**Background**

We make finished toys for a large toy brand, which renews its orders in yearly price talks. For next season it wants a remote control dancing toy robot: a humanoid, with its own handset, for children from six years. It will be played with indoors on smooth floors, and pushed, posed, dropped and held back by hand.

**Goals**

- Move forward and back at 80 mm/s or more, and turn a full circle on the spot within 3 s.
- Dance, play music and flash lights.
- Obey nine commands, one key each, from 3 m away.
- Let the child turn the head at least 25 degrees each way and swing the arms right round. Both must stay where they are put.
- Give way when the body is nudged, and come upright again unaided.
- Run for 3 hours on one set of cells.

**Constraints**

- Volume: 100,000 sets a year.
- Robot, arms hanging: at most 260 mm high, 210 mm wide and 100 mm deep.
- Handset: at most 140 x 70 x 25 mm.
- Robot and handset with cells: at most 550 g.
- Power: AA cells (IEC LR6, up to 14.5 mm across and 50.5 mm long), which the family buys. Compartments open only with a tool, and any screw stays with its door (IEC 62115).
- Toy safety to EN 71 and ASTM F963.
- A fall of 0.9 m onto a hard floor, and a pull of 70 N at a hand or a foot, must not break the toy.
- A child who pushes the robot along or holds it back must not damage its drive.

**Design reasoning**

**Gliding instead of stepping**

The robot has to travel, spin and dance on a smooth floor. Real steps would mean shifting the weight over one foot. The feet stand 72 mm apart, so the body would have to lean 36 mm sideways before each step, with motors at hips and ankles. I put a driven pair of wheels in each foot instead. Both feet forward glide the robot, opposed feet spin it, and short alternate pulses make the dance. Two motors do everything. Head and arms are posed by hand; knees and elbows are rigid.

The axle lies 16.8 mm behind the robot's middle, and a free roller carries each toe 30 mm ahead of it. The soles clear the floor by 1.5 mm. If the robot leans back about 4 degrees (1.5 mm over the 23 mm from axle to heel), the heel touches down and catches it.

**Three cells, because the waist is narrow**

Two cells give 3 V fresh and fall below the receiver's 2.5 V as they empty. Four side by side need 4 x 14.9 = 60 mm, but the torso is only 50 mm wide inside at the waist. Three take 44.7 mm plus walls and give 4.5 V, in the middle of the motor's 3 to 6 V. They lie in the back, behind a door with a sunk M2 screw, a retaining washer and a brass insert.

**A motor that stands in the shin**

A size 130 motor lying across the shoe measures 36.5 mm over its shaft, against 37.8 mm between the shoe's walls at that height. That leaves nothing for mounts. Upright, it uses the hollow shin, and a crown gear turns the drive through the right angle.

The ratio is 24/8 x (32/10)³ = 98.3.

- Speed: 9,000 rpm / 98.3 = 92 rpm; on 22 mm tyres, 105 mm/s.
- Torque: 0.6 mN m x 98.3 x 0.6 efficiency = 35 mN m, or 3.2 N at the tyres.
- Need: with all the weight on the tyres and a grip of 0.65, a foot slips at 1.9 N x 0.65 = 1.2 N, or 13 mN m. The motor has ample reserve.

The gears are acetal, module 0.5; the three between motor and axle run greased on 2 mm steel shafts. At these loads ball bearings would add nothing. The shafts are pressed into one half of the ABS gearbox and slip into the other.

**Wheels that a child can force**

A child who presses the robot down and pushes it along would drive 98 to 1 backwards and could strip teeth. So the last gear is loose on the axle, and a spring presses it onto a nylon dog with six 40 degree teeth. At the top of a tooth the spring gives about 12 N, and 12.2 N x 3.25 mm x tan 46° = 41 mN m. The gear's own sliding brings this to about 45 greased, and an estimated 63 dry. That lies above the 35 of the drive. At 63 mN m the last mesh carries 63 / 8 = 7.9 N. Over 1.7 mm of face, with a form factor of 0.25, that is about 37 MPa, against a yield of about 65 for acetal. Fatigue over many slips isn't shown.

**Hips that give, on one pin**

When a child holds the feet and pushes the body, rigid hips would pass the whole push into the thighs. Each leg instead rocks 8 degrees either way, until a diamond-shaped trunnion lies flat in its slot in the pelvis. A coil spring is squeezed whichever way the leg moves. Its preload of 9.9 N at 14.6 mm holds the leg with 145 mN m. Spinning tyres ask 1.2 N x 96 mm = 115, so driving doesn't make the body nod.

One 6 x 80 mm steel pin runs through both thighs and keeps the feet parallel. A sideways pull of 70 N at the sole puts 70 x 95 = 6.7 N m on it: 314 MPa on a section modulus of 21.2 mm³. A 5 mm pin would see about 540 MPa.

**Poses held by rubber rings**

Neck and shoulders turn in 12.7 mm bores, split between the shells. An O-ring, squeezed 0.25 mm, gives the friction. An arm weighs less than 40 g; even if all of that sat at the fingertips, it would pull with only 38 mN m, against an estimated 40 or more from the ring.

The arms carry no wires, so they turn right round without a stop that a child could lever against. The neck passes the eye lamps' wires, so a lug stops it at 30 degrees each way.

**Colour by moulding**

At 100,000 sets a year the shells are injection moulded in ABS, with walls of about 1.5 mm and drafted faces. White shells, red overlays and grey trim are separate mouldings; overlays and trim are cemented on, mostly with pegs. The two lenses are tinted polystyrene, with a honeycomb that breaks up the light.

Torso, head, arms, legs and feet are each two halves, so pivots, slots and wire ways are open at the parting and need few slides. Shoulder armour, caps, forearm plates and knee caps serve both sides. Battery contacts are stamped and nickel plated; axles and shafts are headed from wire.

**Infrared, and the handset around it**

Radio would hear the handset from any side, but needs an aerial, a dearer chip and radio approval. Infrared needs one emitter and one receiver, which sits behind the chest lens. The price is that the robot hears best from the front.

The handset holds two cells, a board and a silicone mat with nine keys, each with a carbon pill. The mat is clamped between board and top shell.

**Wires and plugs**

The leads are 28 AWG. A pair runs through a 6 x 3.9 mm window in each trunnion and down the leg; others go to the speaker and up the neck. The five plugs all differ, so none fits the wrong socket. The motors' plugs are small enough to pass the hip windows. The slide switch cuts the whole supply. The driver limits each motor to 0.45 A, and a 1.5 A resettable fuse backs it up. Moves are timed, so there are no encoders.

**Building and opening it**

Gears, clutch and motor are laid in the gearbox cover and greased; then the case goes on, and the wheels are pressed onto the axle. Foot closes round gearbox, leg round foot. The hip pin joins the legs. Head, arms and legs are laid into the torso's back half, the leads are plugged in, and six screws close the front. The same six screws open it for repair. Cells change through the doors alone.

**Check against the brief**

- Speed 80 mm/s: met on fresh cells, 105 at the motor's rated point; to be tested on cells that are nearly empty. By proportion 80 needs 4.5 x 80 / 105 = 3.4 V; if they sag below that, the gear ratio must come down.
- Full turn in 3 s: to be tested. Without slip it takes 2π x 35.5 / 105 = 2.1 s, but the toe rollers don't swivel and must slide sideways. If they drag it past 3 s, they must be made to swivel.
- Dance, music, lights: met, by pulsed drives, a speaker, and lamps in the head; those planned for the chest aren't in the model yet.
- Nine commands: met. Range of 3 m: to be tested, above all from behind.
- Head 25 degrees: met, 30. Arms right round: met. Holding a pose: to be tested as the rings wear.
- Nudge and return: missed when the robot stands free. The two hips hold 2 x 145 = 290 mN m, but it tips backward at about 3.7 N x 40 mm (its middle to the heel) = 148 about the floor. If the push comes at the shoulder, 162 mm up, the hips at 96 mm then feel only 148 x 66 / 162 = 60. The hips give, 8 degrees each way, and spring back only when the feet are held; that is the price of a body that doesn't nod. Before release the hip springs must be softer, so that the hips give before the robot tips, and the motors must start more gently, so that the body still doesn't nod; the dance may lose some snap.
- 3 hours: to be tested. Two motors at 0.25 A draw 1.5 Ah in that time, near what alkaline cells give at this current. The lamps, with those planned for the chest, add 0.15 Ah, and the speaker more. The average current in play has to be measured; if the cells fall short, the dance needs longer pauses.
- Robot size: met, 230 x 185 x 91 mm. Handset: met, 126 x 60 x 22 mm, over the emitter and the keys.
- Mass: met by estimate, 475 g.
- AA cells, tool-opened doors, captive screws: met; the bays give each cell 14.9 x 14.7 mm and a sprung length.
- EN 71, ASTM F963 and the 0.9 m fall: to be tested.
- 70 N at a foot: to be tested, with the pin at 314 MPa and ABS bosses round it. Its steel must yield above that; the bosses, and the trunnion that takes the same moment fore and aft, have to be worked out first.
- 70 N at a hand: doubtful, to be tested. Pulled sideways 80 mm below the shoulder, the 10.2 mm stub alone would see 54 MPa, more than ABS bears. It relies on the armour's root landing on the torso after 0.3 mm. The stub must be thicker before release. The model still has the 10.2 mm stub and the stiff hip springs, and lacks the gentler motor start.
- Pushed along or held back: met by estimate for a single slip, 37 MPa against 65, through the clutch; its torque rises as the grease dries and has to be measured, and the last gears must be proved over many slips.
- 100,000 a year: met, with moulded, stamped, headed and bought pieces.

Two more weak spots remain. With 1.5 mm under the soles, a rug stops the robot, though the brief asks only for smooth floors. The crown gear has little tooth overlap, so its noise must be heard on first samples; if it is too loud, the pair needs more and finer teeth.

design.py (build123d, millimetres) builds the pieces and their assembly, and ends with product, the parts list, where each made piece names the folder of its shop programs. Its other words: bodies: what moves as one, the first standing still; joins: how the copies of a body hold; joints: a tree, each at 0 in the pose drawn; holds_by: the pair that keeps a setting, or hand, or load; stops: copies that meet at the end of a range; couples: gears, screws, belts and cables; rolls: how it runs on the floor; springs: their two ends; cables: drawn only; order: each copy with the way it comes from, and how far; show: about six seconds of the product at work; along: threaded on before the wire is fixed; beside: lies by the product; yearly: how many are made in a year; spec: the ratings, loads, sizes and flows of such a product; drives: what moves each axis. Part 1 of 4:

FILE: design.py
"""Infrared dancing toy robot with its nine-key handset. x: the robot's left, y: its back, z: up."""
import math
from bisect import bisect
from functools import cache
from itertools import accumulate

from build123d import *


# Mouldings
WALL, TRIM, RIB = 1.5, 1.3, 1.1  # shells, coloured overlays, ribs
DRAFT, SHELL_DRAFT, PIN_DRAFT = 1, 1.5, 0.8
BOND, PLAY = 0.04, 0.2  # under a cemented piece; in a running fit
LINE_W, LINE_DEPTH = 0.7, 0.4  # panel lines
PEG_D, PEG_HOLE = 2.3, 2.5
DOWEL_D, DOWEL_L, DOWEL_HOLE, CORE_DRAFT = 1.85, 2.5, 2, 0.55  # dowels between cemented halves; core pins
CELL_PITCH, CELL_FLATS, CELL_H = 3.4, 2.6, 0.3  # honeycomb of the two lenses
FAR = 60

# Screws for plastics, 2.3 across, and their posts
SCREW_D, SCREW_L, SHORT_L, SCREW_HEAD, HEAD_H = 2.3, 8, 6, 4.4, 1.9
PILOT, CLEAR, BOSS_D, WELL_D, WELL_BORE = 1.8, 2.5, 4.6, 7.2, 5
SPIGOT_D, SPIGOT_H, SEAT = 3.8, 0.8, 2.2  # SEAT: from the parting to the screw's head

# A door's screw, ISO 7045 M2 x 6, lies sunk in a cup and goes into a brass insert; a washer that grips its thread keeps it in the door (IEC 62115)
CUP_D, CUP_SEAT, CUP_FLOOR = 7, 2.1, 3.3
DOOR_THREAD, DOOR_HEAD, DOOR_CLEAR, KEEPER_D, KEEPER_T, INSERT_D, INSERT_L = 2, (4, 1.6), 2.4, 4.5, 0.5, 3, 4
INSERT_SEAT = CUP_FLOOR + KEEPER_T + PLAY

# Friction pivots: bore of the O-ring, its cord, and the groove
BIG_RING, CORD, GROOVE_W, SQUEEZE = 10, 1.5, 2, 0.25
BEARING_L, FLANGE_R, FLANGE_T = 3.6, 7.6, 1.4
LUG_R, LUG_TIP, STOP_T = 9, 3, 2.2  # the neck's lug and its stops
ARM_FLANGE_T = 2.4  # the arms carry no wires and turn all round on their rings, so that a child can't wring a stub off against a stop

# A form is (parting, start, end, rows...). A row is (height, from, to, depth over the parting, depth under it, fullness, more of it at the far end).
# An outline's corner is (u, v) or (u, v, radius)

# Head
HEAD_Y, HEAD_Z, HEAD_TOP, NECK_RANGE = 2.5, 180.5, 212.5, 30
HEAD_AT = ("front", -HEAD_Y)
HEAD = (HEAD_AT, (2.5, "flat"), (2, "flat"), (HEAD_Z, -16, 16, 21, 15, (1.8, 2.3)), (187, -18, 18, 27, 18.5, (1.7, 2.3)), (194, -19, 19, 30, 20, (1.65, 2.3)),
        (204, -19.3, 19.3, 30.3, 20.3, (1.65, 2.3)), (HEAD_TOP, -18.6, 18.6, 28, 19, (1.65, 2.3)))
EAR_Z, EAR_R, EAR_X, EAR_CAP_R, EAR_PLUG = 197.5, 12.8, 25, 7.8, 9
HEAD_SCREWS = ((-11, 190), (11, 190))
EYES, EYE_AT, LAMP_D, LAMP_LEG, LEG_PITCH = ((-5.5, 199), (5.5, 199)), 21, 3, 4, 2.54
VISOR, VISOR_BACK = ((0, 204.6), (8, 207), (20, 210), (20, 195), (11, 193.4), (0, 191.5)), ((-12.3, 212), (-14.8, 201), (-20.8, 193.2), (-20.8, 185), (9, 185), (9, 212))
VISOR_CELLS = ((0, 204.8), (14, 208.3), (13.5, 200), (10.6, 193.3), (0, 191.5))
VISOR_FRAME = ((0, 210.7), (17, 210.7), (17, 203.5), (16.4, 199.5), (14.5, 194), (14.4, 186), (13.9, 183), (0, 183))
MOUTH = ((0, 191.3), (12.2, 193.3), (12.6, 185.5), (12, 179.3), (0, 175.5))
MOUTH_KEEL, MOUTH_CHEEK, CHEEK_X = ((0, 196), (-25.4, 196), (-29.7, 188.5), (-29.4, 181.3), (-19, 175.2), (0, 175.2)), ((0, 196), (-21.2, 196), (-20.5, 193.5), (-17.2, 186), (-8, 179), (0, 179)), 14
MOUTH_BACK, MOUTH_PEGS = ((0, -18), (14, -13), (14, 9), (0, 9)), ((-5, 187.5), (5, 187.5))
HELMET = (HEAD_AT, None, (6.5, "crown"), (197, -22.4, 22.4, 39.5, 23.5, (1.7, 2.3)), (207, -21.9, 21.9, 34.6, 22.8, (1.7, 2.3)), (212.5, -20.7, 20.7, 30.3, 21.2, (1.8, 2.3)),
          (217, -18.4, 18.4, 26.3, 19, (1.9, 2.2)), (227.6, -15, 15, 21.3, 15.8, 2))
HELMET_EDGE = ((-46, 203), (-34, 207), (-27, 209.6), (-15, 210.9), (15.3, 210.9, 10.5), (15.8, 199.5), (30, 199.5))
EAR_GUARD, EAR_GUARD_X = ((-7, 208), (-1, 214.6, 6), (18.2, 214.6, 14), (18.8, 198), (0, 198)), 22.9
CREST, CREST_H = ((0, -42), (5.5, -42), (7, -25, 30), (11, -4, 40), (9.5, 28), (0, 28)), 1.9
CREST_PANEL = ((0, -27), (2, -27), (5, -23), (5.5, -4), (4, 14), (0, 14))
HELMET_PEGS, HELMET_PEG_D = ((-7, HEAD_Y), (7, HEAD_Y)), 3.7
NECK_Z = 171
NECK = ("side", (0.5, "flat"), (0.5, "flat"), (NECK_Z, -19.5, 15, 13.8, 13.8, 2.4), (176, -14.5, 13.5, 12, 12, 2.2), (HEAD_Z - 0.1, -7, 11.5, 9, 9, 2))

# Torso
SHOULDER_X, SHOULDER_Z, ARM_POSE = 34.5, 162, 3
PELVIS_X, PELVIS_Z = 15.3, 83
TORSO = ("front", (3, "flat"), (6, "crown"), (PELVIS_Z, -27, 27, 25.5, 11.5, 2.6), (93, -28.5, 28.5, 28, 13.8, 2.6), (106, -29, 29, 29, 14.8, (2.8, 2.6)), (115, -28.2, 28.2, 28.5, 15, 2.8),
         (126, -26.4, 26.4, 27, 15.3, (2.8, 3.1)), (134, -27.8, 27.8, 27.5, 16.3, (2.7, 2.9)), (143, -32.5, 32.5, 28.5, 19, (2.8, 2.6)), (155, -36.8, 36.8, 29, 22, 3), (167, -36.6, 36.6, 26.3, 21.5, 3),
         (180.8, -34.5, 34.5, 21.5, 18.5, 2.9))
ARCH = ((PELVIS_X, 75), (PELVIS_X, 104.6), (23.6, 108.3), (29, 111.2), (40, 112.5), (40, 75))
COLLAR = ((0, NECK_Z), (14.6, NECK_Z), (20.5, 181), (22, 190), (0, 190))
NECK_KEY = (-10.5, 10.5, -15, 10)
WAIST = ("front", None, None, (113, -27, 27, 24.5, 9, 2.9), (126, -25.2, 25.2, 23.7, 9, 2.9), (140, -26.5, 26.5, 24.2, 9, 2.9))
WAIST_PANEL, WAIST_BACK = ((0, 133.4), (4, 133.6), (8, 135), (18, 131), (23.5, 129), (31, 128), (31, 124), (20.5, 123.4), (20, 119.8), (11.2, 119.3), (10.6, 121.7), (0, 121.7)), -7.5
WAIST_SLOTS = ((22.8, 24), (25, 30))
WAIST_LINE, WAIST_PEGS = ((7.5, 136), (10.2, 131.3), (10.2, 126.6), (6.5, 125), (6.5, 120)), ((-15, 126), (15, 126))
CODPIECE, CODPIECE_H = ((0, 121.4), (9.8, 121.4), (12.3, 115), (9, 109.4), (10.3, 106.6), (8.8, 96.4), (7.5, 80), (0, 80)), 2.6
BADGE, BADGE_FACE, BADGE_PEGS = ((0, 115.4), (4.6, 114.3), (7, 108.8), (4.8, 98.6), (0, 95.8)), ((0, 113.8), (3, 113), (4.2, 108.5), (3, 100.5), (0, 98.6)), ((0, 110), (0, 102))
BELT = ((10, 114.3), (21.5, 117.8), (27, 120), (36, 120.5), (36, 108), (14, 100), (8, 100))
RIB_BAND, RIB_LINE = ((23, 146), (30, 141.8), (38, 138), (38, 131), (27, 134.5), (20.4, 141.4)), ((11, 139.2), (23.4, 133.4), (30, 129.6))
RIB_LINE_BACK, CHEST_EDGE = ((24.5, 132.6), (30, 129.6)), ((24.5, 128.9), (30, 127.4))
SHIELD = ("front", None, (6.5, "crown"), (128, -30, 30, 31, 9, 2.6), (140, -35, 35, 33, 9, 2.6), (150, -39, 39, 33.6, 9, 2.6), (162, -41, 41, 31.3, 9, 2.7), (170, -41, 41, 28, 9, 2.7), (183.4, -39.5, 39.5, 23.5, 9, 2.7))
SHIELD_BASE = ((0, 133.6), (12, 135.5, 12), (25.5, 148, 20), (28.5, 165), (29.5, 190), (0, 190))
SHIELD_FACE = ((0, 141), (9.5, 141.5, 9), (18, 151, 16), (22, 165), (25, 190), (0, 190))
SHIELD_NECK = ((0, 169.6), (4, 169.6), (5, 166.8), (7.5, 167), (14, 173.5), (20.7, 181), (22.2, 191), (0, 191))
SHIELD_PEGS = ((-15, 151), (15, 151), (-19.5, 168), (19.5, 168))
LENS = ((0, 163.5), (7, 163.8, 12), (15, 169.6, 1), (17.8, 167.6, 1), (16.6, 157), (14.6, 144.6, 10), (0, 143.6))
LENS_WINDOW = ((0, 148), (11, 148, 2), (11.5, 161, 2), (0, 161))
TORSO_SCREWS = ((0, ((-25, 172), (25, 172))), (6, ((-27.5, 145.5), (27.5, 145.5))), (14, ((-8.8, 106.6), (8.8, 106.6))))  # how far ahead of the parting they meet, and where

# Hips: one steel pin runs through both thighs. Each thigh has a diamond trunnion, which rocks in a slot of the pelvis until two of its faces lie flat
HIP_Y, HIP_Z, HIP_RANGE, HIP_PIN_D, HIP_PIN_L, HIP_BORE, HIP_BOSS_D = -7, 96, 8, 6, 80, 6.06, 9.4
HIP_SLOT, HIP_DRAFT, HIP_PAD_X, HIP_PAD_H = 5.4, 0.6, 11.8, 7.8  # half the slot's height at the parting; the inner face and half the height of the pads
TRUNNION_FRONT, TRUNNION_REAR, HIP_WINDOW = 12, 11, (4.3, 10.3, 1.95)  # from the axis; the window passes a motor's plug
TRUNNION_X, FORK_X, FORK_T = 11.3, 10.5, 1.8  # the trunnion's end, and its flange, which hooks behind the pad
# A spring lies both in the flange's fork and in a pocket of the pelvis, and is squeezed either way: its 9.9 N hold the leg at home with 145 mN m; spinning tyres ask 115
HIP_SPRING_R, HIP_SPRING_D, HIP_WIRE, HIP_SPRING_L = 14.6, 4.6, 0.6, 7.6

# Cells: IEC LR6 (AA), 14.5 x 50.5 at most
AA_D, AA_L, AA_PITCH, AA_SPRING, PLATE_T, SLOT_W = 14.3, 50.3, 14.9, 3.5, 0.38, 0.5
DIMPLE_D, DIMPLE_H, BARB = 2.8, 0.5, 0.3
CONTACT_W, CONTACT_TOP, TAB_W, TAB_END, LIP, CELL_SPRING_D, CELL_WIRE = 11, 4.6, 3, -9.9, 1.1, 4.8, 0.45
ROBOT_CELLS, HANDSET_CELLS = (1, -1, 1), (1, -1)  # 1: plus up
BAY_L, BAY_WALL = AA_L + AA_SPRING + DIMPLE_H + 2 * PLATE_T, 1.25
BAY_Y, BAY_Z, BAY_X = 3, 111.6, 1.5 * AA_PITCH
BAY_FLOOR = BAY_Y - 7.4
DOOR_SCREW, DOOR_Y, DOOR_TONGUES, DOOR_RIBS = (0, 106), 14.8, (-18.9, 18.9), (124, 146)
BOARD_T, BOARD_Y, BOARD_Z, BOARD_W, BOARD_H = 1.2, -11, 149, 42, 32
BOARD_SCREWS = ((-17.5, 0), (17.5, 0))
# Connectors as (pitch, width of two poles, depth, height of the socket, height with the plug); no two leads have the same one
FAMILIES = {"JST PH 2 A": (2, 5.9, 4.5, 6, 7.5), "JST ZH 1 A": (1.5, 4.5, 3.5, 4.5, 5.6), "Molex PicoBlade 1 A": (1.25, 4.25, 3.2, 4.2, 5.7)}
LEADS = {"supply": ("JST PH 2 A", 2, (4, -7)), "left motor": ("JST ZH 1 A", 2, (12, -7)), "right motor": ("Molex PicoBlade 1 A", 3, (-12, -7)),
         "speaker": ("JST ZH 1 A", 3, (-4, -7)), "eyes": ("Molex PicoBlade 1 A", 2, (-12, 11))}  # family, poles, place on the board
WIRE_D, RECEIVER, RECEIVER_LEG = 0.8, (0, 9.6), 9.5
SPEAKER_D, SPEAKER_Y, SPEAKER_Z, SPEAKER_RIM = 27, -6, 85, 1.8
SOUND_SLOTS = (-8, -4, 0, 4, 8)  # in the underside of the pelvis
SWITCH_Z, SWITCH_Y, SWITCH_SIZE, SWITCH_TRAVEL, SWITCH_LEVER = 96, 6.8, (11, 5.5, 5), 3, 9
SWITCH_SCREWS, SWITCH_EAR_T = ((-8, SWITCH_Z), (8, SWITCH_Z)), 0.4

# Arms
ARMOUR_X = SHOULDER_X + 0.3
ARMOUR = ("front", (1.2, "flat"), (14, "dome"), ((179, 144), ARMOUR_X, ARMOUR_X, 19.3, 19.3, 2.4), ((181.6, 142), 45, 45, 20.3, 20.3, 2.4), ((181.8, 140), 53, 53, 19.8, 19.8, 2.4),
          ((180.3, 139), 72.3, 72.3, 18.3, 18.3, 2.3))
ARMOUR_MOUTH = ((40.5, 135), (42, 143), (47.5, 156), (54, 169, 2), (62, 163.3, 20), (74, 157.5), (85, 155), (85, 135))
ARMOUR_SKIRT = ((52, 177.5), (63.3, 170.6), (74, 164.5), (80, 150), (60, 136), (38.9, 136), (40.2, 143.5), (45.7, 156.7), (51.3, 168.3))  # it runs on as a rim round the mouth
ARMOUR_PANEL = ((36.4, 169), (43.6, 169), (45.2, 166), (37.6, 157.8), (36.4, 157.8))
ARMOUR_DOWEL, ARM_KEY = (40.5, 175), (7, 6.6)
CAP_EDGE, CAP_T, CAP_PEG = ((30, 170.3), (44, 171.3), (45.2, 169.6), (57, 173.8), (62, 177.5), (63.5, 192)), 1.9, (50, 0)
UPPER_ARM = ("front", None, (12, "dome"), ((125, 130), 55.5, 74, 9.5, 9.5, 2.1), ((134, 139), 52.5, 71, 9.6, 9.6, 2.1), ((144, 149), 48, 67.5, 10, 10, 2.1), ((152, 156), 42, 66, 12.3, 12.3, 2.1), ((172, 174), 39.5, 65, 13, 13, 2.1))
ELBOW = ("front", None, (1, "flat"), ((118, 122), 54.5, 77, 11.3, 11.3, 2.1), ((126, 130), 52.3, 75, 11.4, 11.4, 2.1), ((133.5, 138.5), 50.6, 73, 11.2, 11.2, 2.1))
FOREARM = ("front", None, (1, "flat"), ((97, 105), 54, 90, 16.5, 16.5, 2.4), ((110, 118), 52, 87, 16.5, 16.5, 2.4), ((122, 128), 51, 82.3, 14.3, 14.3, 2.2), ((134, 138), 50.3, 77, 12, 12, 2.1), ((146.5, 148.5), 52, 72, 10.5, 10.5, 2.1))
SCOOP = ((44, 136), (52, 128.5), (56, 124), (63, 122.3, 6), (69, 126, 6), (71, 134), (68.5, 148), (68, 155), (44, 155))
FOREARM_LINE = ((64.8, 124.5), (71.6, 117.6))
CUFF = ("front", (1.3, "flat"), (1.3, "flat"), ((91.5, 99.5), 55.8, 91.8, 16.8, 16.8, 2.4), ((97, 105.3), 53.8, 91.8, 17.8, 17.8, 2.4), ((103, 111.3), 51.9, 91.6, 18.5, 18.5, 2.4))
WRIST, WRIST_TILT, WRIST_HALF, WRIST_Y = (73.8, 95.5), 12.5, 7, (-9, 6)
ARM_SCREWS, ARM_RIB = ((54, 160), (71, 110)), ((54.6, 158.4), (70.4, 111.6))
PLATE_EDGE = ((72.6, 104), (72.6, 108), (71.5, 110.6), (72.3, 117.8), (76, 119), (78, 125), (76, 132.6), (77.5, 136), (95, 138), (95, 104))
PLATE_ARCH, PLATE_PEG, PLATE_FROM = ((0, 125), (10.2, 124.5, 8), (14.2, 110), (14.6, 100), (0, 100)), (0, 130.5), 12.4
HAND_AT = ("front", 5)
FINGERS = (HAND_AT, (2.4, "dome"), (0.8, "flat"), ((75.3, 68.5), 76.2, 74.8, 5, 12, (2.4, 2.6)), ((75.8, 66.6), 79.5, 82, 6.5, 15.5, (2.6, 3)), ((78.5, 73), 80.2, 88.3, 9.3, 19, (2.8, 3.5)), ((83, 83), 79.5, 90.3, 10.7, 20.3, (3, 3.8)),
           ((88, 91), 75, 89.5, 10, 20, (3, 4)), ((93, 98.6), 62.5, 88, 8.5, 18.5, (3, 3.6)))
FINGERS_INSIDE = (*FINGERS[:3], ((75.1, 68.6), 76.3, 75, 5, 11.5, (2.4, 2.6)), ((75.5, 66.8), 79.8, 81.8, 6.5, 15, (2.5, 2.8)), ((78, 73), 80.6, 88.3, 9.3, 18.5, (2.7, 3.1)), ((83, 83), 80, 90.3, 10.7, 20, (2.8, 3.4)),
                  ((89, 91), 76.5, 89.5, 10, 20, (2.8, 3.5)), ((95.5, 98.6), 68, 88, 8.5, 18.5, (2.8, 3.3)))
THUMB = (HAND_AT, (4.5, "dome"), None, ((73.8, 74.8), 62.3, 70.8, 6, 4.2, 2.2), ((83, 83), 60, 69.6, 7.3, 7, 2.3), ((88.5, 90), 60, 72, 8, 12, 2.4), ((92, 95.6), 61, 78, 7.8, 15, 2.6))
HAND_BACK_EDGE, HAND_BACK_PEG, HAND_DOWEL, KNUCKLE_Z = ((76.6, 96.3), (86, 85), (100, 85), (100, 101.3)), (-5, 91), (85.1, 78.5), 81.5
HAND_BAR, PALM_LINE = ((-13, 87.3, 2.2), (11, 87.3, 2.2), (11, 92.2, 2.2), (-13, 92.2, 2.2)), ((57, 88.3), (61.5, 89.3), (64.3, 91.8))

# Legs
LEG_X, FOOT_X, SOLE_Z, FOOT_TOP = 30, 36, 1.5, 32
LEG_AT, FOOT_AT = ("side", LEG_X), ("side", FOOT_X)
THIGH = (LEG_AT, (2, "flat"), (10.5, "dome"), (78, -21.5, 3.5, 11, 10.5, 3.2), (88, -23.5, 5.3, 12.2, 12, 3.2), (108.8, -24, 5.5, 12.3, 12.8, 3))
SHIN = (LEG_AT, None, None, (8, -35, 35, 30, 17.3, (3, 3.2), 0.6), (22, -29.5, 30, 26.8, 16.3, (3, 3.2), 0.5), (33, -25, 24.5, 22.6, 15.2, (3, 3.1), 0.2), (44, -22.4, 19.3, 19.3, 14, 3.1), (55, -19.5, 13.3, 15, 12.3, 3.1),
        (66, -16.8, 6, 10.4, 9.9, 3), (81, -16, 2.3, 9, 9, 3))
SKIRT = ((-45, 34), (-25, 31.8, 10), (-9, 19), (0.5, 10.3, 3), (11, 14.5), (20, 24.5, 8), (45, 27), (45, 0), (-45, 0))
KNEE, KNEE_R, KNEE_W, KNEE_H = (-6, 74), 6, 8.6, 4.9
KNEE_NOTCHES = (4.4, 10)  # radius, count
KNEE_PLATE = (((-20, 79), (-21.3, 65), (-18, 60), (-10, 62), (-10, 79)), ((-12.6, 79), (-13.2, 66), (-12.4, 61.6), (-10, 62.6), (-10, 79)))
SHIN_RIB = (((-22.8, 68), (-23.6, 63), (-22.4, 50.5), (-15, 50), (-15, 67.5)), ((-19, 64.5), (-19.2, 62.5), (-17.6, 53), (-15, 52.5), (-15, 64.5)))
FIN, FIN_FACE = ((-8, 69), (-2.5, 69), (6.5, 38), (8.5, 5), (-9.5, 5), (-6.8, 36)), ((25, 72), (38.6, 72), (56.8, 37), (60.6, 14), (60.6, 0), (25, 0))
VENT, VENT_DEPTH = ((-6.3, 17.3, 1.5), (-4.6, 35.3, 2.5), (4.8, 35.3, 1), (5.8, 17.3, 1)), 1.3
LOUVRE_Z, LOUVRE_PITCH, LOUVRES, FIN_BEVEL = 22, 3.3, 4, 1.3
THIGH_PAD, CALF_PANEL = ((-26, 90), (-16.5, 90, 2), (-16, 99), (-18, 103.5), (-26, 106)), ((8.5, 57), (9.3, 54), (16.3, 41), (30, 41), (30, 57))
HEEL_PANEL, SHIN_RIDGE = ((12.3, 30), (14.3, 9), (42, 9), (42, 32)), ((-3, 66), (-1, 56), (-0.7, 43), (1.2, 9))
THIGH_LINES = {1: [((-26, 87.5), (-15, 87.5), (-14, 97.8, 2), (-5, 97.8, 2), (-3.5, 87.5), (8, 87.5))], -1: [((-26, 87.5), (-20.5, 87.5)), ((3, 87.5), (8, 87.5))]}
SHIN_LINES = {1: [((-18, 52.5), (-15.7, 47.4, 10), (-10.5, 38))], -1: [((-19, 53.4), (-8.7, 43.9, 10), (7.8, 41.9), (20, 44)), ((-9, 28.5), (0, 27, 10), (12, 28.7))]}
BAND_TOP, BAND_TAB = ((-40, 46), (-21, 39), (-8, 31), (-9.5, 10), (-40, 10)), ((21.5, 25), (22, 44.8, 1.5), (38.5, 44.8, 1.5), (39, 25))
LEG_SCREWS, BAND_PEG = ((-19.1, 38.5), (-1, 85.2), (17.3, 36.5)), (LEG_X, 34)
FOOT = (FOOT_AT, (1.2, "flat"), (1, "flat"), (SOLE_Z, -50, 40.5, 22, 21.6, (2.8, 3.1), 0.4), (6, -49.7, 40.2, 22, 21.6, (2.8, 3.1), 0.4), (13, -46, 37.5, 20.5, 20.3, (2.7, 2.9), 0.9),
        (21, -37.5, 30.3, 18, 18.8, 2.6, 1.6), (FOOT_TOP, -22, 21.5, 12.5, 16.5, 2.5, 1.2))
FOOT_LINES = (((-52, 5.3), (-13, 5.3), (5, 10.3)), ((-52, 12), (-34, 12), (-30.5, 9.4), (-11, 9.6), (-8, 12.5), (44, 12)), ((-50, 16.2), (-33.7, 16), (-31, 13.4), (-15, 13.4), (-12, 16.7)))
HEEL_RECESS = ((-13, 2.9), (-13, 4.6), (4.5, 9.4), (19, 4.4), (19, 2.9))
FOOT_SCREWS, FOOT_SOCKETS, SOCKET_STEP = ((-42, 6.6), (33, 6.6)), ((-9.5, 23), (2.5, 23)), 2.6  # the sockets take the gearbox's pegs inside and the leg's outside
BOX_PEG_D, LEG_PEG_D, SOCKET_D, HEEL_SOCKET, HEEL_STEP = 3, 4, 6.4, (15.5, 26.5), 1.5
ROLLER, ROLLER_D, ROLLER_W, SHAFT_D, ROLLER_PIN_L = (-30, 6), 12, 8, 2, 18

# Foot drive: a 130 motor, a crown stage and three spur stages, 98 to 1
BOX_X, BOX_HALF, BOX_WALL = 35.5, 7.6, 1.2  # near the middle of the shoe, so that both tyres run clear of its walls
MODULE, PINION_Z, CROWN_Z, SMALL_Z, LARGE_Z, SHIFT, CENTRES = 0.5, 8, 24, 10, 32, 0.3, 10.5
PINION_SHIFT, PINION_TIP, PINION_ROOT, PRESSURE_ANGLE, THINNED = 0.45, 2.62, 1.65, 20, 0.05
WHEEL_D, WHEEL_W, TYRE_T, TYRE_STRETCH, BEAD = 22, 4, 1.5, 0.25, 0.4
WHEEL_WINDOW = 9.3  # from the axle to the ends of the tyres' window in the sole
AXLE, CROWN = (16.8, WHEEL_D / 2), (-4, 15.5)
SECOND = (CROWN[0] + math.sqrt(CENTRES**2 - (CROWN[1] - AXLE[1]) ** 2), AXLE[1])
THIRD = ((SECOND[0] + AXLE[0]) / 2, AXLE[1] + math.sqrt(CENTRES**2 - ((AXLE[0] - SECOND[0]) / 2) ** 2))
MOTOR_D, MOTOR_FLATS, MOTOR_L, MOTOR_BOSS, MOTOR_SHAFT, TAG_Y, TAG_H = 20, 15, 25, 6, 9.5, 6.6, 2.5  # size 130
MOTOR_Z = CROWN[1] + 11.9
BOX_SCREWS, BOX_LUG = ((-18, 14), (10.3, 33)), 1.8
BOX_ROOM = ((-14.1, 52.5), (-14.1, 9, 4), (0, 2.3, 8), (25.6, 2.3, 8.6), (25.6, 15, 8), (17.5, 28.9, 8), (6.1, 28.9), (6.1, 52.5))
GEAR_W, GEAR_L, CROWN_L, SECOND_X, THIRD_X, OUTPUT_X = 2, 5.7, 7.8, -7.35, -4.5, -0.5
RUN, END_PLAY, CROWN_PLAY, LEAD_IN = 0.06, 0.12, 0.05, 0.25  # in a bore; at a hub's ends; behind the crown gear, where its teeth push it
GATE_SINK = 0.5  # a gear's gate lies in a notch of its hub, so that the vestige stays under the thrust face
CROWN_TIP, CROWN_ROOT, CROWN_R = 1.76, 2.75, (5.9, 6.45, 7)  # from the motor's axis; across the teeth
SHAFT_L, SHAFT_END, SHAFT_SEAT = 16, 7.25, 3  # a shaft is pressed down to the floor of its hole in the cover, and ends inside the case's wall
DOGS, DOG_H, DOG_R, DOG_TIP, DOG_FLANK, CLUTCH_SPRING_D, CLUTCH_WIRE = 6, 0.4, 4.4, 0.8, 40, 3.8, 0.5
AXLE_D, AXLE_L, AXLE_STEP, ROD_CHAMFER = 2.5, 24.8, -7.3, 0.25
COLLAR_D, COLLAR_X, CLIP_D, CLIP_GROOVE, CLIP_T, CLIP_X = 4, (6.55, 7.35), 5, 2, 0.4, -6  # the clutch lies between the axle's collar and an E-clip, JIS B 2805 size 2
CLIP_SLOT = (CLIP_X - CLIP_T, CLIP_X + 0.05)
WHEEL_X, HUB_H = BOX_HALF + BOX_WALL + 0.4, 0.25

# Handset, in its own frame: x across, z along, its face toward -y
HANDSET = ((0, 0.8), (16, 0.8), (24.4, 6), (26.6, 33, 20), (24.6, 51, 20), (26.3, 66), (28.8, 74), (28.8, 89), (26, 116), (20.3, 123.6), (0, 123.6))
HANDSET_FACE, HANDSET_BACK, DECK, UNDER_DECK, PAD_H = 9, 10.4, 8.3, 7.1, 9.7
SIDE_PAD = ((19.9, 89.5), (29.3, 79.5), (30, 80.5), (30, 89), (27, 117.5), (23.5, 117.8), (17.2, 112.6), (18.2, 91.5))
SIDE_PAD_LINE = ((25, 113.5), (21.3, 110.5), (22, 92.8), (27.5, 87.3))
SCOOPS = ((PAD_H - 1, ((31, 108.8), (23.6, 107.3), (24, 94), (31, 88))), (HANDSET_FACE - 0.5, ((30, 78), (25.5, 76), (21.8, 69), (19.8, 57, 4), (24, 50.5), (30, 50.5))),
          (HANDSET_FACE - 0.5, ((15.6, 120.2), (18.8, 120.2), (20.8, 117.3), (17.6, 114.8))))  # floor and outline: in the side pads, at the waist, beside the nose
NOSE_NOTCH, PANEL_SLOT, SLOT_DEPTH = ((0, 122.6), (8.6, 122.6), (10.5, 126), (0, 126)), ((0, 57.2), (5, 57.2), (7.2, 55.5), (5, 53.8), (0, 53.8)), 0.45
NOSE_PAD, BUMPER = ((0, 120), (9.7, 120), (12.6, 122.6), (13.6, 125), (0, 125)), ((0, 0), (16.2, 0), (24.8, 5.3), (25.2, 11.5), (18.8, 11.5), (14.9, 4.1), (9.4, 5.4), (0, 5.4))
GRIP, GRIP_Z, GRIP_PITCH, GRIPS = ((15.4, 9), (15.4, 4), (22, -3.5), (22, 1.5)), 23, 9.2, 3
PANEL = ((0, 119.7), (9.8, 119.7), (12.8, 122), (16.7, 112.6), (17.7, 91), (19.7, 88.8), (20.2, 76), (16.4, 67.7), (12.9, 62), (12.6, 29.8), (18.3, 11.7), (14.7, 4.6), (9.9, 5.9), (10.5, 15.8), (5, 29.2), (4.5, 45.3), (5.7, 47.3), (5.7, 52.6, 1.2), (0, 52.6))
PLATEAU, PANEL_BARS, PANEL_PEGS = ((0, 119), (14, 119), (16.2, 112), (17.2, 90.6), (19.2, 88.5), (19.4, 64.2, 16), (0, 64)), (55.5, 48, 39), ((-13.6, 13), (13.6, 13), (-17.3, 80), (17.3, 80))
KEYS = {"music": ((4.7, 117.2, 0.6), (14, 116.7, 0.8), (13.2, 109.3, 0.8), (9, 113.5)), "turn": ((7, 103.4, 0.7), (13.4, 103.6, 1.5), (13.6, 93, 1.5), (7, 93.2, 0.7), (7.7, 98.3)),
        "dance": ((5, 80.6, 0.6), (13.6, 85.6, 0.8), (13.9, 77.6, 0.8), (5.2, 77.6, 0.6))}
MIDDLE_KEYS = (((0, 112), (5.3, 111.6, 1.5), (5, 105, 0.7), (0, 105.8)), ((0, 91), (5, 91.8, 0.7), (5.3, 85.2, 1.5), (0, 84.8)))
ROUND_KEY, ROUND_KEY_D, KEY_TOP, MAT_T, INDICATOR = (0, 98.4), 8.6, 11.8, 1.1, (0, 117.4)
KEY_WEB, WEB_T, KEY_TRAVEL, PILL_D, PILL_T, MAT_NOTCH = 1, 0.55, 0.4, 3.5, 0.5, (2.5, 113.6)
AIR_X, AIR_W, AIR_H = (-10.8, 0, 10.8), 1.2, 0.3  # channels under the mat, through which the keys' hollows breathe
KEY_PADS = (*((s * u, v) for u, v in ((11, 114.3), (10.5, 98.3), (10.8, 80.5)) for s in (-1, 1)), (0, 108.6), ROUND_KEY, (0, 88.2))
KEY_WINDOW, MAT = ((0, 53), (8, 53), (10.5, 60), (14.2, 68), (14.6, 86), (14.6, 118), (3, 118.5), (2, 119.2), (0, 119.2)), (-16.5, 16.5, 74.5, 119.3)
RC_BAY_Y, RC_BAY_Z, RC_DOOR_SCREW, RC_SCREWS = 1.8, 7.5, (0, 68), ((-19.7, 30), (19.7, 30), (-21.6, 100), (21.6, 100))
RC_BOARD, RC_BOARD_SCREWS, RC_POSTS = (-17, 17, 67, 119.5), ((-11, 71), (11, 71)), ((-14, 90), (14, 90), (-14, 111), (14, 111))
RC_LEADS = ((0, 70), (0, 114.6))  # where the cells' and the emitter's leads are soldered
RC_BOARD_Y, EMITTER_Z = MAT_T + BOARD_T - UNDER_DECK, 120.3
HANDSET_PLACE, HANDSET_LEAN = (-96, -41, 8.1), (-22, -46, 52)

# ---------------------------------------------------------------- shapes that the pieces share
CUT, KEEP = Mode.SUBTRACT, Mode.INTERSECT


def lean(degrees):
    return math.tan(math.radians(degrees))


def arch(row, side, slope, skew, sunk):
    """Half a section as a spline: it stands on the parting, and leans in by the draft."""
    u0, v0, u1, v1 = row[:4]
    high, n = (row[4] + sunk, row[6]) if side > 0 else (row[5] + sunk, row[7])
    half = math.hypot(u1 - u0, v1 - v0) / 2
    across = Vector(u1 - u0, v1 - v0).normalized()
    up, tip = Vector(-across.Y * skew, across.X * skew, side), min(slope * high, 0.6 * half)
    power = [2 / (n + row[8] * (k < 120)) for k in range(241)]
    rise = [math.sin(k * math.pi / 240) ** power[k] if 0 < k < 240 else 0 for k in range(241)]
    fine = [((half - tip * r) * math.copysign(abs(c := math.cos(k * math.pi / 240)) ** power[k], c), high * r) for k, r in enumerate(rise)]
    run = [0, *accumulate(map(math.dist, fine, fine[1:]))]
    spots = [(bisect(run, s := run[-1] * k / 16) - 1, s) for k in range(1, 16)]
    flat = [fine[0], *([p + (q - p) * (s - run[i]) / (run[i + 1] - run[i]) for p, q in zip(fine[i], fine[i + 1])] for i, s in spots), fine[-1]]
    middle = Vector((u0 + u1) / 2, (v0 + v1) / 2, -side * sunk)
    ways = [(up * high * way - across * tip).normalized() * (run[-1] / 16) for way in (1, -1)]
    return Edge.make_spline([middle + across * s + up * h for s, h in flat], ways, parameters=list(range(17)), scale=False)


def closing(row, depth, how):
    """Rows that close an end over depth: as a "dome", a shallow "crown", or "flat" with an edge of that radius."""
    u0, v0, u1, v1, plus, minus, *full = row
    half = math.hypot(u1 - u0, v1 - v0) / 2
    du, dv, out = (u1 - u0) / half / 2, (v1 - v0) / half / 2, []
    for f in (0.1, 0.25, 0.4, 0.55, 0.7, 0.85, 0.95, 1) if how != "flat" else (0.3, 0.7, 1):
        on = depth * (f * f if how == "crown" else 1 - math.sqrt(1 - f * f))
        a, p, m = (s * f if how != "flat" else s - abs(depth) * (1 - f) for s in (half, plus, minus))
        u, v = (u0 + u1) / 2 - dv * on, (v0 + v1) / 2 + du * on
        out.append((u - du * a, v - dv * a, u + du * a, v + dv * a, p, m, *full))
    return out


def even(rows, count):
    """Rows at even steps, on curves through the given ones that never overshoot."""
    steps = [max(math.dist(a[:2], b[:2]), math.dist(a[2:4], b[2:4]), *(math.hypot(b[1] - a[1], b[i] - a[i]) for i in (4, 5))) for a, b in zip(rows, rows[1:])]
    rates = [[(q - p) / h for p, q in zip(a, b)] for a, b, h in zip(rows, rows[1:], steps)]
    slopes = [rates[0], *([2 * p * q / (p + q) if p * q > 0 else 0 for p, q in zip(a, b)] for a, b in zip(rates, rates[1:])), rates[-1]]
    ends, out = [0, *accumulate(steps)], []
    for i in range(count):
        k = min(bisect(ends, s := ends[-1] * i / (count - 1)), len(steps)) - 1
        t, h = (s - ends[k]) / steps[k], steps[k]
        out.append([(1 + 2 * t) * (1 - t) ** 2 * a + t * (1 - t) ** 2 * h * p + t * t * (3 - 2 * t) * b + t * t * (t - 1) * h * q for a, b, p, q in zip(rows[k], rows[k + 1], slopes[k], slopes[k + 1])])
    return out


@cache
def body(form, side=0, inset=0.0, sunk=0.0):
    """A smooth solid through the form's rows, less inset all round. side 1 or -1: the half over or under the parting, reaching sunk past it."""
    at, start, end, *given = form
    rows = []
    for v, u0, u1, plus, minus, n, *fuller in given:
        (v0, v1), full = v if isinstance(v, tuple) else (v, v), n if isinstance(n, tuple) else (n, n)
        rows.append((u0, v0, u1, v1, plus, minus, *full, sum(fuller)))
    laid = []
    for k, r in enumerate(rows):
        a, b, across = rows[max(k - 1, 0)], rows[min(k + 1, len(rows) - 1)], Vector(r[2] - r[0], r[3] - r[1]).normalized()
        runs = [Vector(b[i] - a[i], b[i + 1] - a[i + 1]) for i in (0, 2)]
        p, q = (across * (inset / abs(across.cross(t.normalized()).Z)) for t in runs)
        step = abs(across.cross(runs[0] + runs[1]).Z) / 2
        shift = Vector(-across.Y, across.X) * ((k == 0) * (inset if start else -inset) - (k == len(rows) - 1) * (inset if end else -inset))
        laid.append((r[0] + p.X + shift.X, r[1] + p.Y + shift.Y, r[2] - q.X + shift.X, r[3] - q.Y + shift.Y, *(r[i] - inset * math.hypot(1, (b[i] - a[i]) / step) for i in (4, 5)), *r[6:]))
    first = closing(laid[0], max(start[0] - inset, 0.5), start[1]) if start else laid[:1]
    last = closing(laid[-1], -max(end[0] - (min(inset, 0) if end[1] == "crown" else inset), 0.5), end[1])[::-1] if end else laid[-1:]
    rows, sections = even(first + laid[1:-1] + last, 4 * len(given) + 10), []
    for k, r in enumerate(rows):
        a, b = rows[max(k - 1, 0)], rows[min(k + 1, len(rows) - 1)]
        step = max(math.hypot(b[0] + b[2] - a[0] - a[2], b[1] + b[3] - a[1] - a[3]) / 2, 0.01)
        slope = lean(SHELL_DRAFT) * min(max(math.dist(a[:2], b[:2]), math.dist(a[2:4], b[2:4])) / step, 4)
        skew = lean(DRAFT) * (1 - 2 * k / (len(rows) - 1)) * abs(side)
        sections.append(Wire([arch(r, s, slope, skew, sunk) for s in ([side] if side else [1, -1])]))
    if side:
        skin = Shell.make_loft(sections).faces()[0]
        rails = [e for e in skin.edges() if abs((e @ 0.5).Z + side * sunk) < 1e-3]
        bows = [e for e in skin.edges() if e not in rails]
        chords = [Edge.make_line(e @ 0, e @ 1) for e in bows]
        solid = Solid(Shell([skin, Face(Wire(rails + chords)), *(Face(Wire([e, c])) for e, c in zip(bows, chords))])).fix()
    else:
        solid = Solid.make_loft(sections)
    return solid.moved(view(at).location)


def view(at, level=0.0):
    """The plane that outlines are drawn on: "front" (x, z), "side" (y, z) or "top" (x, y), or one of them with its offset."""
    name, offset = (at, 0) if isinstance(at, str) else at
    return {"front": Plane.XZ, "side": Plane.YZ, "top": Plane.XY}[name].offset(offset + level)


def both(points):
    """A symmetric outline from its right half."""
    return (*points, *((-p[0], *p[1:]) for p in points[::-1] if p[0]))


def flipped(points):
    return tuple((-p[0], *p[1:]) for p in points)


def rect(u0, u1, v0, v1, r=0):
    return ((u0, v0, r), (u1, v0, r), (u1, v1, r), (u0, v1, r))


def swung(points, degrees, centre):
    """An outline turned about a centre."""
    at = Vector(*centre)
    return tuple((q.X, q.Y, *p[2:]) for p in points for q in [at + (Vector(*p[:2]) - at).rotate(Axis.Z, degrees)])


def stroke(line, width):
    """The outline of a band of that width along a line."""
    at = [Vector(*p[:2]) for p in line]
    ways = [(b - a).normalized() for a, b in zip(at, at[1:])]
    sides = [Vector(-(a + b).Y, (a + b).X) * (width / 2 / (1 + a.dot(b))) for a, b in zip(ways[:1] + ways, ways + ways[-1:])]
    return tuple(((p + s * k).X, (p + s * k).Y, *q[2:]) for k in (1, -1) for p, s, q in list(zip(at, sides, line))[::k])


def outline(points, grow=0.0):
    """A closed wire through (u, v) or (u, v, corner radius), grown all round."""
    at = [Vector(*p[:2]) for p in points]
    turn = math.copysign(1, sum(a.cross(b).Z for a, b in zip(at, at[1:] + at[:1])))
    corners = []
    for k, p in enumerate(at):
        a, b = (p - at[k - 1]).normalized(), (at[(k + 1) % len(at)] - p).normalized()
        p += Vector((a + b).Y, -(a + b).X) * (turn * grow / (1 + a.dot(b)))
        if len(points[k]) > 2 and points[k][2]:
            half = math.radians(a.get_angle(b)) / 2
            r = max(points[k][2] + grow * turn * math.copysign(1, a.cross(b).Z), 0.1)
            corners.append((p - a * r * math.tan(half), p + (b - a).normalized() * r * (1 / math.cos(half) - 1), p + b * r * math.tan(half)))
        else:
            corners.append((p,))
    edges = []
    for c, d in zip(corners, corners[1:] + corners[:1]):
        edges += [Edge.make_three_point_arc(*c)] if len(c) > 1 else []
        edges.append(Edge.make_line(c[-1], d[0]))
    return Wire(edges)


def stack(at, *levels):
    """A solid through outlines at rising levels: (level, points) or (level, points, grow)."""
    return Solid.make_loft([outline(*rest).moved(view(at, level).location) for level, *rest in levels], ruled=True)


def prism(points, at, root, tip, draft=DRAFT, grow=0.0, true_at=None):
    """An outline drawn from root to tip, narrowing by the draft; it has its sizes at true_at, or at the root."""
    gain = lambda level: grow - lean(draft) * (level - (root if true_at is None else true_at)) * math.copysign(1, tip - root)
    return stack(at, (root, points, gain(root)), (tip, points, gain(tip)))


def spindle(points, at, root, middle, tip, draft=DRAFT, grow=0.0):
    """An outline that is widest at the middle level, and drafted away from it both ways."""
    return stack(at, *((level, points, grow - lean(draft) * abs(level - middle)) for level in (root, middle, tip)))


def peg(centre, d, at, root, tip, draft=0.0):
    """A round pin of diameter d at its root."""
    plane, r = view(at, root), d / 2
    plane = Plane(plane.from_local_coords(centre), plane.x_dir, plane.z_dir * math.copysign(1, tip - root))
    return Solid.make_cone(r, r - lean(draft) * abs(tip - root), abs(tip - root), plane) if draft else Solid.make_cylinder(r, abs(tip - root), plane)


def turned(profile, at="top", centre=(0, 0)):
    """A profile (radius, level) turned about the view's normal."""
    plane = view(at)
    with BuildPart() as part:
        with BuildSketch(Plane.XZ):
            add(Face(outline(profile)))
        revolve(axis=Axis.Z)
    return part.part.moved(Plane(plane.from_local_coords(centre), plane.x_dir, plane.z_dir).location)


def block(x0, x1, y0, y1, z0, z1):
    return Solid.make_box(abs(x1 - x0), abs(y1 - y0), abs(z1 - z0), Plane((min(x0, x1), min(y0, y1), min(z0, z1))))


def tube(centre, d, bore, at, root, tip, draft=0.0, bore_draft=0.0):
    return peg(centre, d, at, root, tip, draft).cut(peg(centre, bore, at, root, tip, bore_draft))


def bosses(places, at, side):
    """Posts that take the screws' threads; the room is cut round them."""
    return [tube(p, BOSS_D, PILOT, at, 0, side * FAR, -PIN_DRAFT, CORE_DRAFT) for p in places]


def spigots(places, at, side):
    return [tube(p, SPIGOT_D, PILOT, at, 0, -side * SPIGOT_H) for p in places]


def wells(places, at, side):
    """Posts that take the screws' heads."""
    return [peg(p, WELL_D, at, 0, side * FAR, -PIN_DRAFT) for p in places]


def dowel_post(place, at, side):
    """The socket of a dowel, or the post that carries it."""
    return tube(place, 4, DOWEL_HOLE, at, 0, FAR, -PIN_DRAFT, CORE_DRAFT) if side > 0 else peg(place, 3.4, at, 0, -FAR, -PIN_DRAFT)


def well_holes(places, at, side):
    step = ((0, 0), (SPIGOT_D / 2 + 0.1, 0), (SPIGOT_D / 2 + 0.08, SPIGOT_H + 0.1), (CLEAR / 2, SPIGOT_H + 0.1), (CLEAR / 2, SEAT), (WELL_BORE / 2, SEAT), (WELL_BORE / 2 + FAR * lean(PIN_DRAFT), FAR), (0, FAR))
    return [turned([(r, side * w) for r, w in step], at, p) for p in places]


def door_cup(place, back):
    """Sinks the screw of a door whose outside lies at y = back."""
    return peg(place, CUP_D, "front", RIB - back, CUP_FLOOR - back, 6)


def cup_holes(place, back):
    return [peg(place, DOOR_HEAD[0] + 0.8, "front", CUP_SEAT - back, -FAR, -DRAFT), peg(place, DOOR_CLEAR, "front", 0, -FAR)]


def door_post(place, back):
    """Takes a door's cup, and the insert for its screw."""
    return [peg(place, CUP_D + 2.5, "front", INSERT_SEAT + RIB - back, -FAR, -DRAFT), peg(place, 2 * INSERT_D, "front", INSERT_SEAT + INSERT_L + 1.8 - back, -FAR, -DRAFT)]


def post_holes(place, back, more=0.0):
    steps = ((CUP_D + 0.3, CUP_FLOOR + 0.03, -DRAFT), (KEEPER_D + 0.4, INSERT_SEAT, -DRAFT), (INSERT_D - 0.09, INSERT_SEAT + INSERT_L + 0.7, -CORE_DRAFT))
    return [peg(place, d + 2 * more, "front", depth + more - back, -FAR, draft) for d, depth, draft in steps]


def skin_cut(under, outlines, at, side=1, true_at=0.0):
    """What stands over the solid inside the outlines: the tool for panel lines and recesses."""
    tools = [prism(o, at, -side, side * FAR, 0, true_at=side * true_at) for o in outlines]
    return [s for tool in tools for s in tool.cut(under).solids()]


def panel_lines(form, side, lines, inset=0.0):
    return skin_cut(body(form, side, inset + LINE_DEPTH), [stroke(line, LINE_W) for line in lines], form[0], side)


def relief(form, side, points, height, true_at=15):
    """A raised panel that is rooted in the shell's wall."""
    return (body(form, side, -height) & prism(points, form[0], -side, side * FAR, true_at=side * true_at)).cut(body(form, side, 0.7))


def facets(form, points, inset):
    """The raised cells of a honeycomb lens."""
    cells = Compound([prism(cell, form[0], 1, FAR, 0) for cell in honeycomb(points)])
    return Compound((body(form, 1, inset - CELL_H) & cells).solids()).cut(body(form, 1, inset + 0.5)).solids()


def honeycomb(inside):
    """Hexagons in staggered columns, wherever a whole one fits in the outline."""
    face = Face(outline(inside, -CELL_FLATS / 2 - 0.7))
    box, r = face.bounding_box(), CELL_FLATS / math.sqrt(3)
    spots = [(i * CELL_PITCH * math.sqrt(3) / 2, box.min.Y + 0.3 + (j + i % 2 / 2) * CELL_PITCH) for i in range(-8, 9) for j in range(12)]
    return [tuple((u + r * math.cos(k * math.pi / 3), v + r * math.sin(k * math.pi / 3)) for k in range(6)) for u, v in spots if face.is_inside((u, v, 0))]


def journal(ring, start):
    """The profile of a pivot's journal, with the groove of its friction ring."""
    r, floor, land = bearing(ring) / 2 - 0.15, ring / 2 + 0.1, (BEARING_L + 2 * PLAY - GROOVE_W) / 2
    return ((r, start), (r, start + land), (floor, start + land + 0.05), (floor, start + land + GROOVE_W - 0.05), (r, start + land + GROOVE_W), (r, start + BEARING_L + 2 * PLAY))


def bearing(ring):
    return ring + 0.2 + 2 * (CORD - SQUEEZE)


def stop_gap(angle):
    """From the axis to the rib that a lug meets after that angle."""
    return LUG_R * math.sin(math.radians(angle)) + LUG_TIP


# ---------------------------------------------------------------- head
@cache
def head_skin(side, inset=0.0):
    """Half of the skull with its ear drums."""
    r, x = EAR_R - inset, EAR_X - inset
    drum = turned(((0, -x), (r - 3.8, -x + 0.25), (r - 0.6, -x + 1.6, 2.6 - inset), (r, -x + 8), (r, x - 8), (r - 0.6, x - 1.6, 2.6 - inset), (r - 3.8, x - 0.25), (0, x)), "side", (HEAD_Y, EAR_Z))
    with BuildPart() as part:
        add(drum.rotate(Axis((0, HEAD_Y, EAR_Z), (1, 0, 0)), 90))
        split(bisect_by=view(HEAD_AT), keep=Keep.TOP if side > 0 else Keep.BOTTOM)
        add(body(HEAD, side, inset))
    return part.part


def head_bores(more=0.0):
    """Split by the parting: the neck's bearing, the ears' seats, the helmet's peg holes."""
    return [peg((0, HEAD_Y), bearing(BIG_RING) + more, "top", HEAD_Z - 1, HEAD_Z + BEARING_L + 0.8),
            *(peg((HEAD_Y, EAR_Z), EAR_PLUG + PLAY + more, "side", s * (EAR_X - 3), s * (EAR_X + 1)) for s in (1, -1)),
            *(peg(p, HELMET_PEG_D + PLAY + more, "top", HEAD_TOP - 2.5, HEAD_TOP + 1) for p in HELMET_PEGS)]


def head_half(side, posts):
    """A shell with a thick floor, which is the neck's bearing."""
    with BuildPart() as part:
        add(head_skin(side))
        floor = prism(rect(-9, 9, HEAD_Z - 1, HEAD_Z + BEARING_L), HEAD_AT, 0, side * FAR, -DRAFT)
        add(head_skin(side, WALL).cut(floor, *posts), mode=CUT)
        add(head_bores(), mode=CUT)
    return part.part


def visor_room(grow=0.0):
    return prism(both(VISOR), HEAD_AT, 0, FAR, -DRAFT, grow, 20).cut(prism(VISOR_BACK, "side", -FAR, FAR, 0, -grow))

def make_head_front():
    """Face with the visor's frame; inside, the screws' posts, the lamps' sockets and the neck's stops."""
    gap, top = stop_gap(NECK_RANGE), HEAD_Z + BEARING_L + FLANGE_T + 0.6
    stops = [prism(rect(s * gap, s * (gap + STOP_T), HEAD_Z + 1, top), HEAD_AT, 6, FAR, -PIN_DRAFT) for s in (1, -1)]
    sockets = [peg(p, LAMP_D + 2.2, HEAD_AT, EYE_AT + 1, FAR, -DRAFT) for p in EYES]
    with BuildPart() as part:
        add(head_half(1, bosses(HEAD_SCREWS, HEAD_AT, 1) + stops + sockets))
        add(relief(HEAD, 1, both(VISOR_FRAME), TRIM - 0.2).cut(visor_room(0.15), prism(both(MOUTH), HEAD_AT, 0, FAR, -DRAFT, 0.4, 20), peg((HEAD_Y, EAR_Z), 2 * EAR_R - WALL, "side", -FAR, FAR)))
        add(spigots(HEAD_SCREWS, HEAD_AT, 1))
        add([peg(p, LAMP_D + PLAY, HEAD_AT, EYE_AT, 35, CORE_DRAFT) for p in EYES] + [peg(p, PEG_HOLE, HEAD_AT, 18, FAR) for p in MOUTH_PEGS], mode=CUT)
    return part.part


def make_head_back():
    """Back of the skull with two screw wells."""
    with BuildPart() as part:
        add(head_half(-1, wells(HEAD_SCREWS, HEAD_AT, -1)))
        add(well_holes(HEAD_SCREWS, HEAD_AT, -1), mode=CUT)
    return part.part


def make_visor():
    """Honeycomb lens, cemented over the eye lamps."""
    with BuildPart() as part:
        add(body(HEAD, 1, -TRIM))
        add(visor_room(), mode=KEEP)
        add(body(HEAD, 1, -BOND), mode=CUT)
        add(facets(HEAD, both(VISOR_CELLS), -TRIM))
    return part.part


def mouth_skin(inset=0.0):
    with BuildPart() as part:
        add(stack("side", *((x, p, -1.2 * inset) for x, p in ((-CHEEK_X, MOUTH_CHEEK), (0, MOUTH_KEEL), (CHEEK_X, MOUTH_CHEEK)))))
        add(prism(both(MOUTH), HEAD_AT, 0, FAR, 1.5, -inset, 20), mode=KEEP)
    return part.part


def make_mouth_guard():
    """Keeled guard, on two pegs."""
    with BuildPart() as part:
        add(mouth_skin())
        add(mouth_skin(TRIM), mode=CUT)
        add([body(HEAD, 1, -BOND), prism(both(MOUTH_BACK), "top", 170, 200, 0)], mode=CUT)
        add([peg(p, PEG_D, HEAD_AT, 21, FAR) & mouth_skin(0.5) for p in MOUTH_PEGS])
    return part.part


def helmet_line(rise=0.0):
    """All that lies under the helmet's edge."""
    return prism((*HELMET_EDGE, (30, 190), (-46, 190)), "side", -FAR, FAR, 0, rise)


@cache
def helmet_skin(inset=0.0):
    with BuildPart() as part:
        add(body(HELMET, 0, inset - CREST_H))
        add(prism(both(CREST), "top", 190, 240, 4, -inset, 222), mode=KEEP)
        add(body(HELMET, 0, inset))
        if inset <= 0:
            add(helmet_line(inset), mode=CUT)
    return part.part


def make_helmet():
    """Brow, crest and ear guards in one shell, on two pegs."""
    guard = prism(EAR_GUARD, "side", -FAR, FAR, 0) & prism(rect(-EAR_GUARD_X, EAR_GUARD_X, -FAR, FAR), "top", 195, 220, 2)
    with BuildPart() as part:
        add(helmet_skin())
        add(guard.cut(helmet_line()))
        add(body(HELMET, 0, -CREST_H - 0.5) & prism(both(CREST_PANEL), "top", 215, 240, 3, true_at=226))
        add([helmet_skin(WALL), body(HEAD, 0, -0.06)], mode=CUT)
        add([peg(p, HELMET_PEG_D, "top", HEAD_TOP - 2, 235, -PIN_DRAFT) & body(HELMET, 0, -0.5) for p in HELMET_PEGS])
    return part.part


def make_ear_centre():
    """Domed button with a hollow plug."""
    r = EAR_CAP_R
    with BuildPart() as part:
        add(turned(((0, 2.9), (3, 2.7, 8), (5.8, 1.8), (5.9, 1), (6.4, 1), (6.5, 1.4), (r - 0.4, 1.3), (r - 0.03, 0.9), (r, -0.2), (EAR_PLUG / 2, -0.1), (EAR_PLUG / 2, -2.4), (EAR_PLUG / 2 - 0.3, -2.8), (3.3, -2.8), (3.2, 1.2), (0, 1.5))))
    return part.part


# ---------------------------------------------------------------- torso
def sides(points):
    return [points, flipped(points)]


def hollows(side, inset):
    """What is scooped from the torso: the thighs' arches, the shoulders' flats, the neck's channel."""
    flat = rect(SHOULDER_X, FAR, 130, 190)
    return [prism(p, "front", -side, side * FAR, -DRAFT, inset, 0) for p in (*sides(ARCH), *sides(flat), both(COLLAR))]


def waist_room(grow=0.0, draft=-DRAFT):
    return prism(both(WAIST_PANEL), "front", -WAIST_BACK - grow, FAR, draft, grow, 20)


@cache
def torso_skin(side, inset=0.0):
    with BuildPart() as part:
        add(body(TORSO, side, inset))
        if side > 0:
            add(body(TORSO, 1, inset - CODPIECE_H) & prism(both(CODPIECE), "front", 16, FAR, 4, -inset, 30) & block(-FAR, FAR, -FAR, 0, PELVIS_Z + 1.2 + inset, 130))
            add(waist_room(inset + 0.1).cut(body(WAIST, 1, inset)), mode=CUT)
        add(hollows(side, inset), mode=CUT)
    return part.part


def hip_slot(side, s, more=0.0):
    """Takes a thigh's trunnion; in the front half it runs on into the pocket of the hip's spring."""
    reach = (TRUNNION_FRONT if side > 0 else TRUNNION_REAR) - side * HIP_Y + 0.1
    tools = [prism(rect(s * (HIP_PAD_X - 0.6), s * (PELVIS_X + 1), HIP_Z - HIP_SLOT, HIP_Z + HIP_SLOT), "front", -side, side * (reach + more), HIP_DRAFT, more, 0)]
    if side > 0:
        r, middle = HIP_SPRING_D / 2 + 0.1, HIP_SPRING_R - HIP_Y
        pocket = rect(s * (FORK_X - r), s * (FORK_X + r), HIP_Z - HIP_SPRING_L / 2, HIP_Z + HIP_SPRING_L / 2)
        tools.append(stack("front", (reach - 0.1, pocket, 0.35), (reach + 0.35, pocket, 0.02), (middle + r + 0.1, pocket, -0.02)))
    return tools


def torso_bores(side, more=0.0):
    """Open to the parting: the shoulders' bearings, the hips' slots, the neck's key, the sound slots."""
    (x0, x1, y0, y1), tools = NECK_KEY, []
    for s in (1, -1):
        tools += [peg((0, SHOULDER_Z), bearing(BIG_RING) + more, "side", s * (SHOULDER_X - BEARING_L - 1), s * (SHOULDER_X + 1)), *hip_slot(side, s, more)]
    tools.append(prism(rect(x0, x1, NECK_Z - 2, NECK_Z + 1), "front", -side, (-y0 if side > 0 else -y1) + side * (0.1 + more), grow=0.3 + more))
    if side > 0:
        tools += [prism(rect(x - 0.9, x + 0.9, PELVIS_Z - 1, PELVIS_Z + 2.3), "front", -1, 14 - abs(x) / 2 + more, grow=more) for x in SOUND_SLOTS]
    return tools


def torso_ribs(side):
    """Ties from the posts to the shoulders and hips, the pads of the four bearings, the cheeks of the hips' springs, the speaker's ribs."""
    ribs, top = [], SPEAKER_Z + SPEAKER_RIM + 0.1
    for u, v in TORSO_SCREWS[0][1]:
        half, foot = (RIB / 2, v + 1.5) if side > 0 else (2.2, BAY_Z + BAY_L + 0.5)
        ribs.append(prism(rect(u - half, u + half, foot, 190), "front", side * 0.3, side * FAR, -PIN_DRAFT))
    for s in (1, -1):
        ribs.append(prism(rect(s * (SHOULDER_X - BEARING_L), s * FAR, SHOULDER_Z - 9, HEAD_Z), "front", 0, side * FAR, -DRAFT))
        ribs.append(prism(rect(s * HIP_PAD_X, s * (PELVIS_X + 1), HIP_Z - HIP_PAD_H, HIP_Z + HIP_PAD_H - 0.8), "front", 0, side * FAR, -HIP_DRAFT))
        if side > 0:
            cheek = rect(s * (FORK_X - HIP_SPRING_D / 2 - 1.2), s * (FORK_X - FORK_T / 2 - 0.25), HIP_Z - HIP_SLOT, HIP_Z + HIP_SLOT)
            ribs.append(prism(cheek, "front", TRUNNION_FRONT - HIP_Y + 0.1, FAR, -HIP_DRAFT))
    level, places = TORSO_SCREWS[2]
    for u, v in places:
        tie = ((u + math.copysign(1.6, u), v), (math.copysign(PELVIS_X + 1, u), v - 0.6))
        ribs.append(prism(stroke(tie, TRIM), "front", level + 0.3 if side > 0 else -0.3, side * FAR, -PIN_DRAFT))
    edge = SPEAKER_D / 2 - side * SPEAKER_Y + 0.1
    ribs.append(prism(rect(-2.5, 2.5, PELVIS_Z, top + 0.5), "front", side * edge, side * FAR, -DRAFT))
    ribs.append(prism(rect(-5, 5, top, top + TRIM), "front", side * (edge - 4), side * FAR, -PIN_DRAFT, true_at=side * edge))
    return ribs


def torso_trim(side):
    """Belt and ribs in relief, kept clear of the hollows."""
    clear = hollows(side, 0.01) + ([waist_room(0.11)] if side > 0 else [prism(rect(-BAY_X - 2.4, BAY_X + 2.4, PELVIS_Z, HEAD_Z), "front", 1, -FAR, -DRAFT)])
    return [s for p, h in ((BELT, 1), (RIB_BAND, 0.8)) for q in sides(p) for s in relief(TORSO, side, q, h).cut(*clear).solids() if s.volume > 5]


def make_torso_front():
    """Chest, waist and pelvis; inside, six posts and half of each bearing."""
    posts = [b for level, places in TORSO_SCREWS for b in bosses(places, ("front", level), 1)]
    with BuildPart() as part:
        add(torso_skin(1))
        add(torso_trim(1))
        add(torso_skin(1, WALL).cut(*posts, *torso_ribs(1)), mode=CUT)
        add([b for level, places in TORSO_SCREWS for b in spigots(places, ("front", level), 1)])
        add(torso_bores(1), mode=CUT)
        add(panel_lines(TORSO, 1, sides(RIB_LINE) + sides(CHEST_EDGE)), mode=CUT)
        add(prism(both(LENS_WINDOW), "front", 20, FAR, -DRAFT), mode=CUT)
        add([peg(p, PEG_HOLE, "front", 18, FAR) for p in (*WAIST_PEGS, *BADGE_PEGS, *SHIELD_PEGS)], mode=CUT)
    return part.part
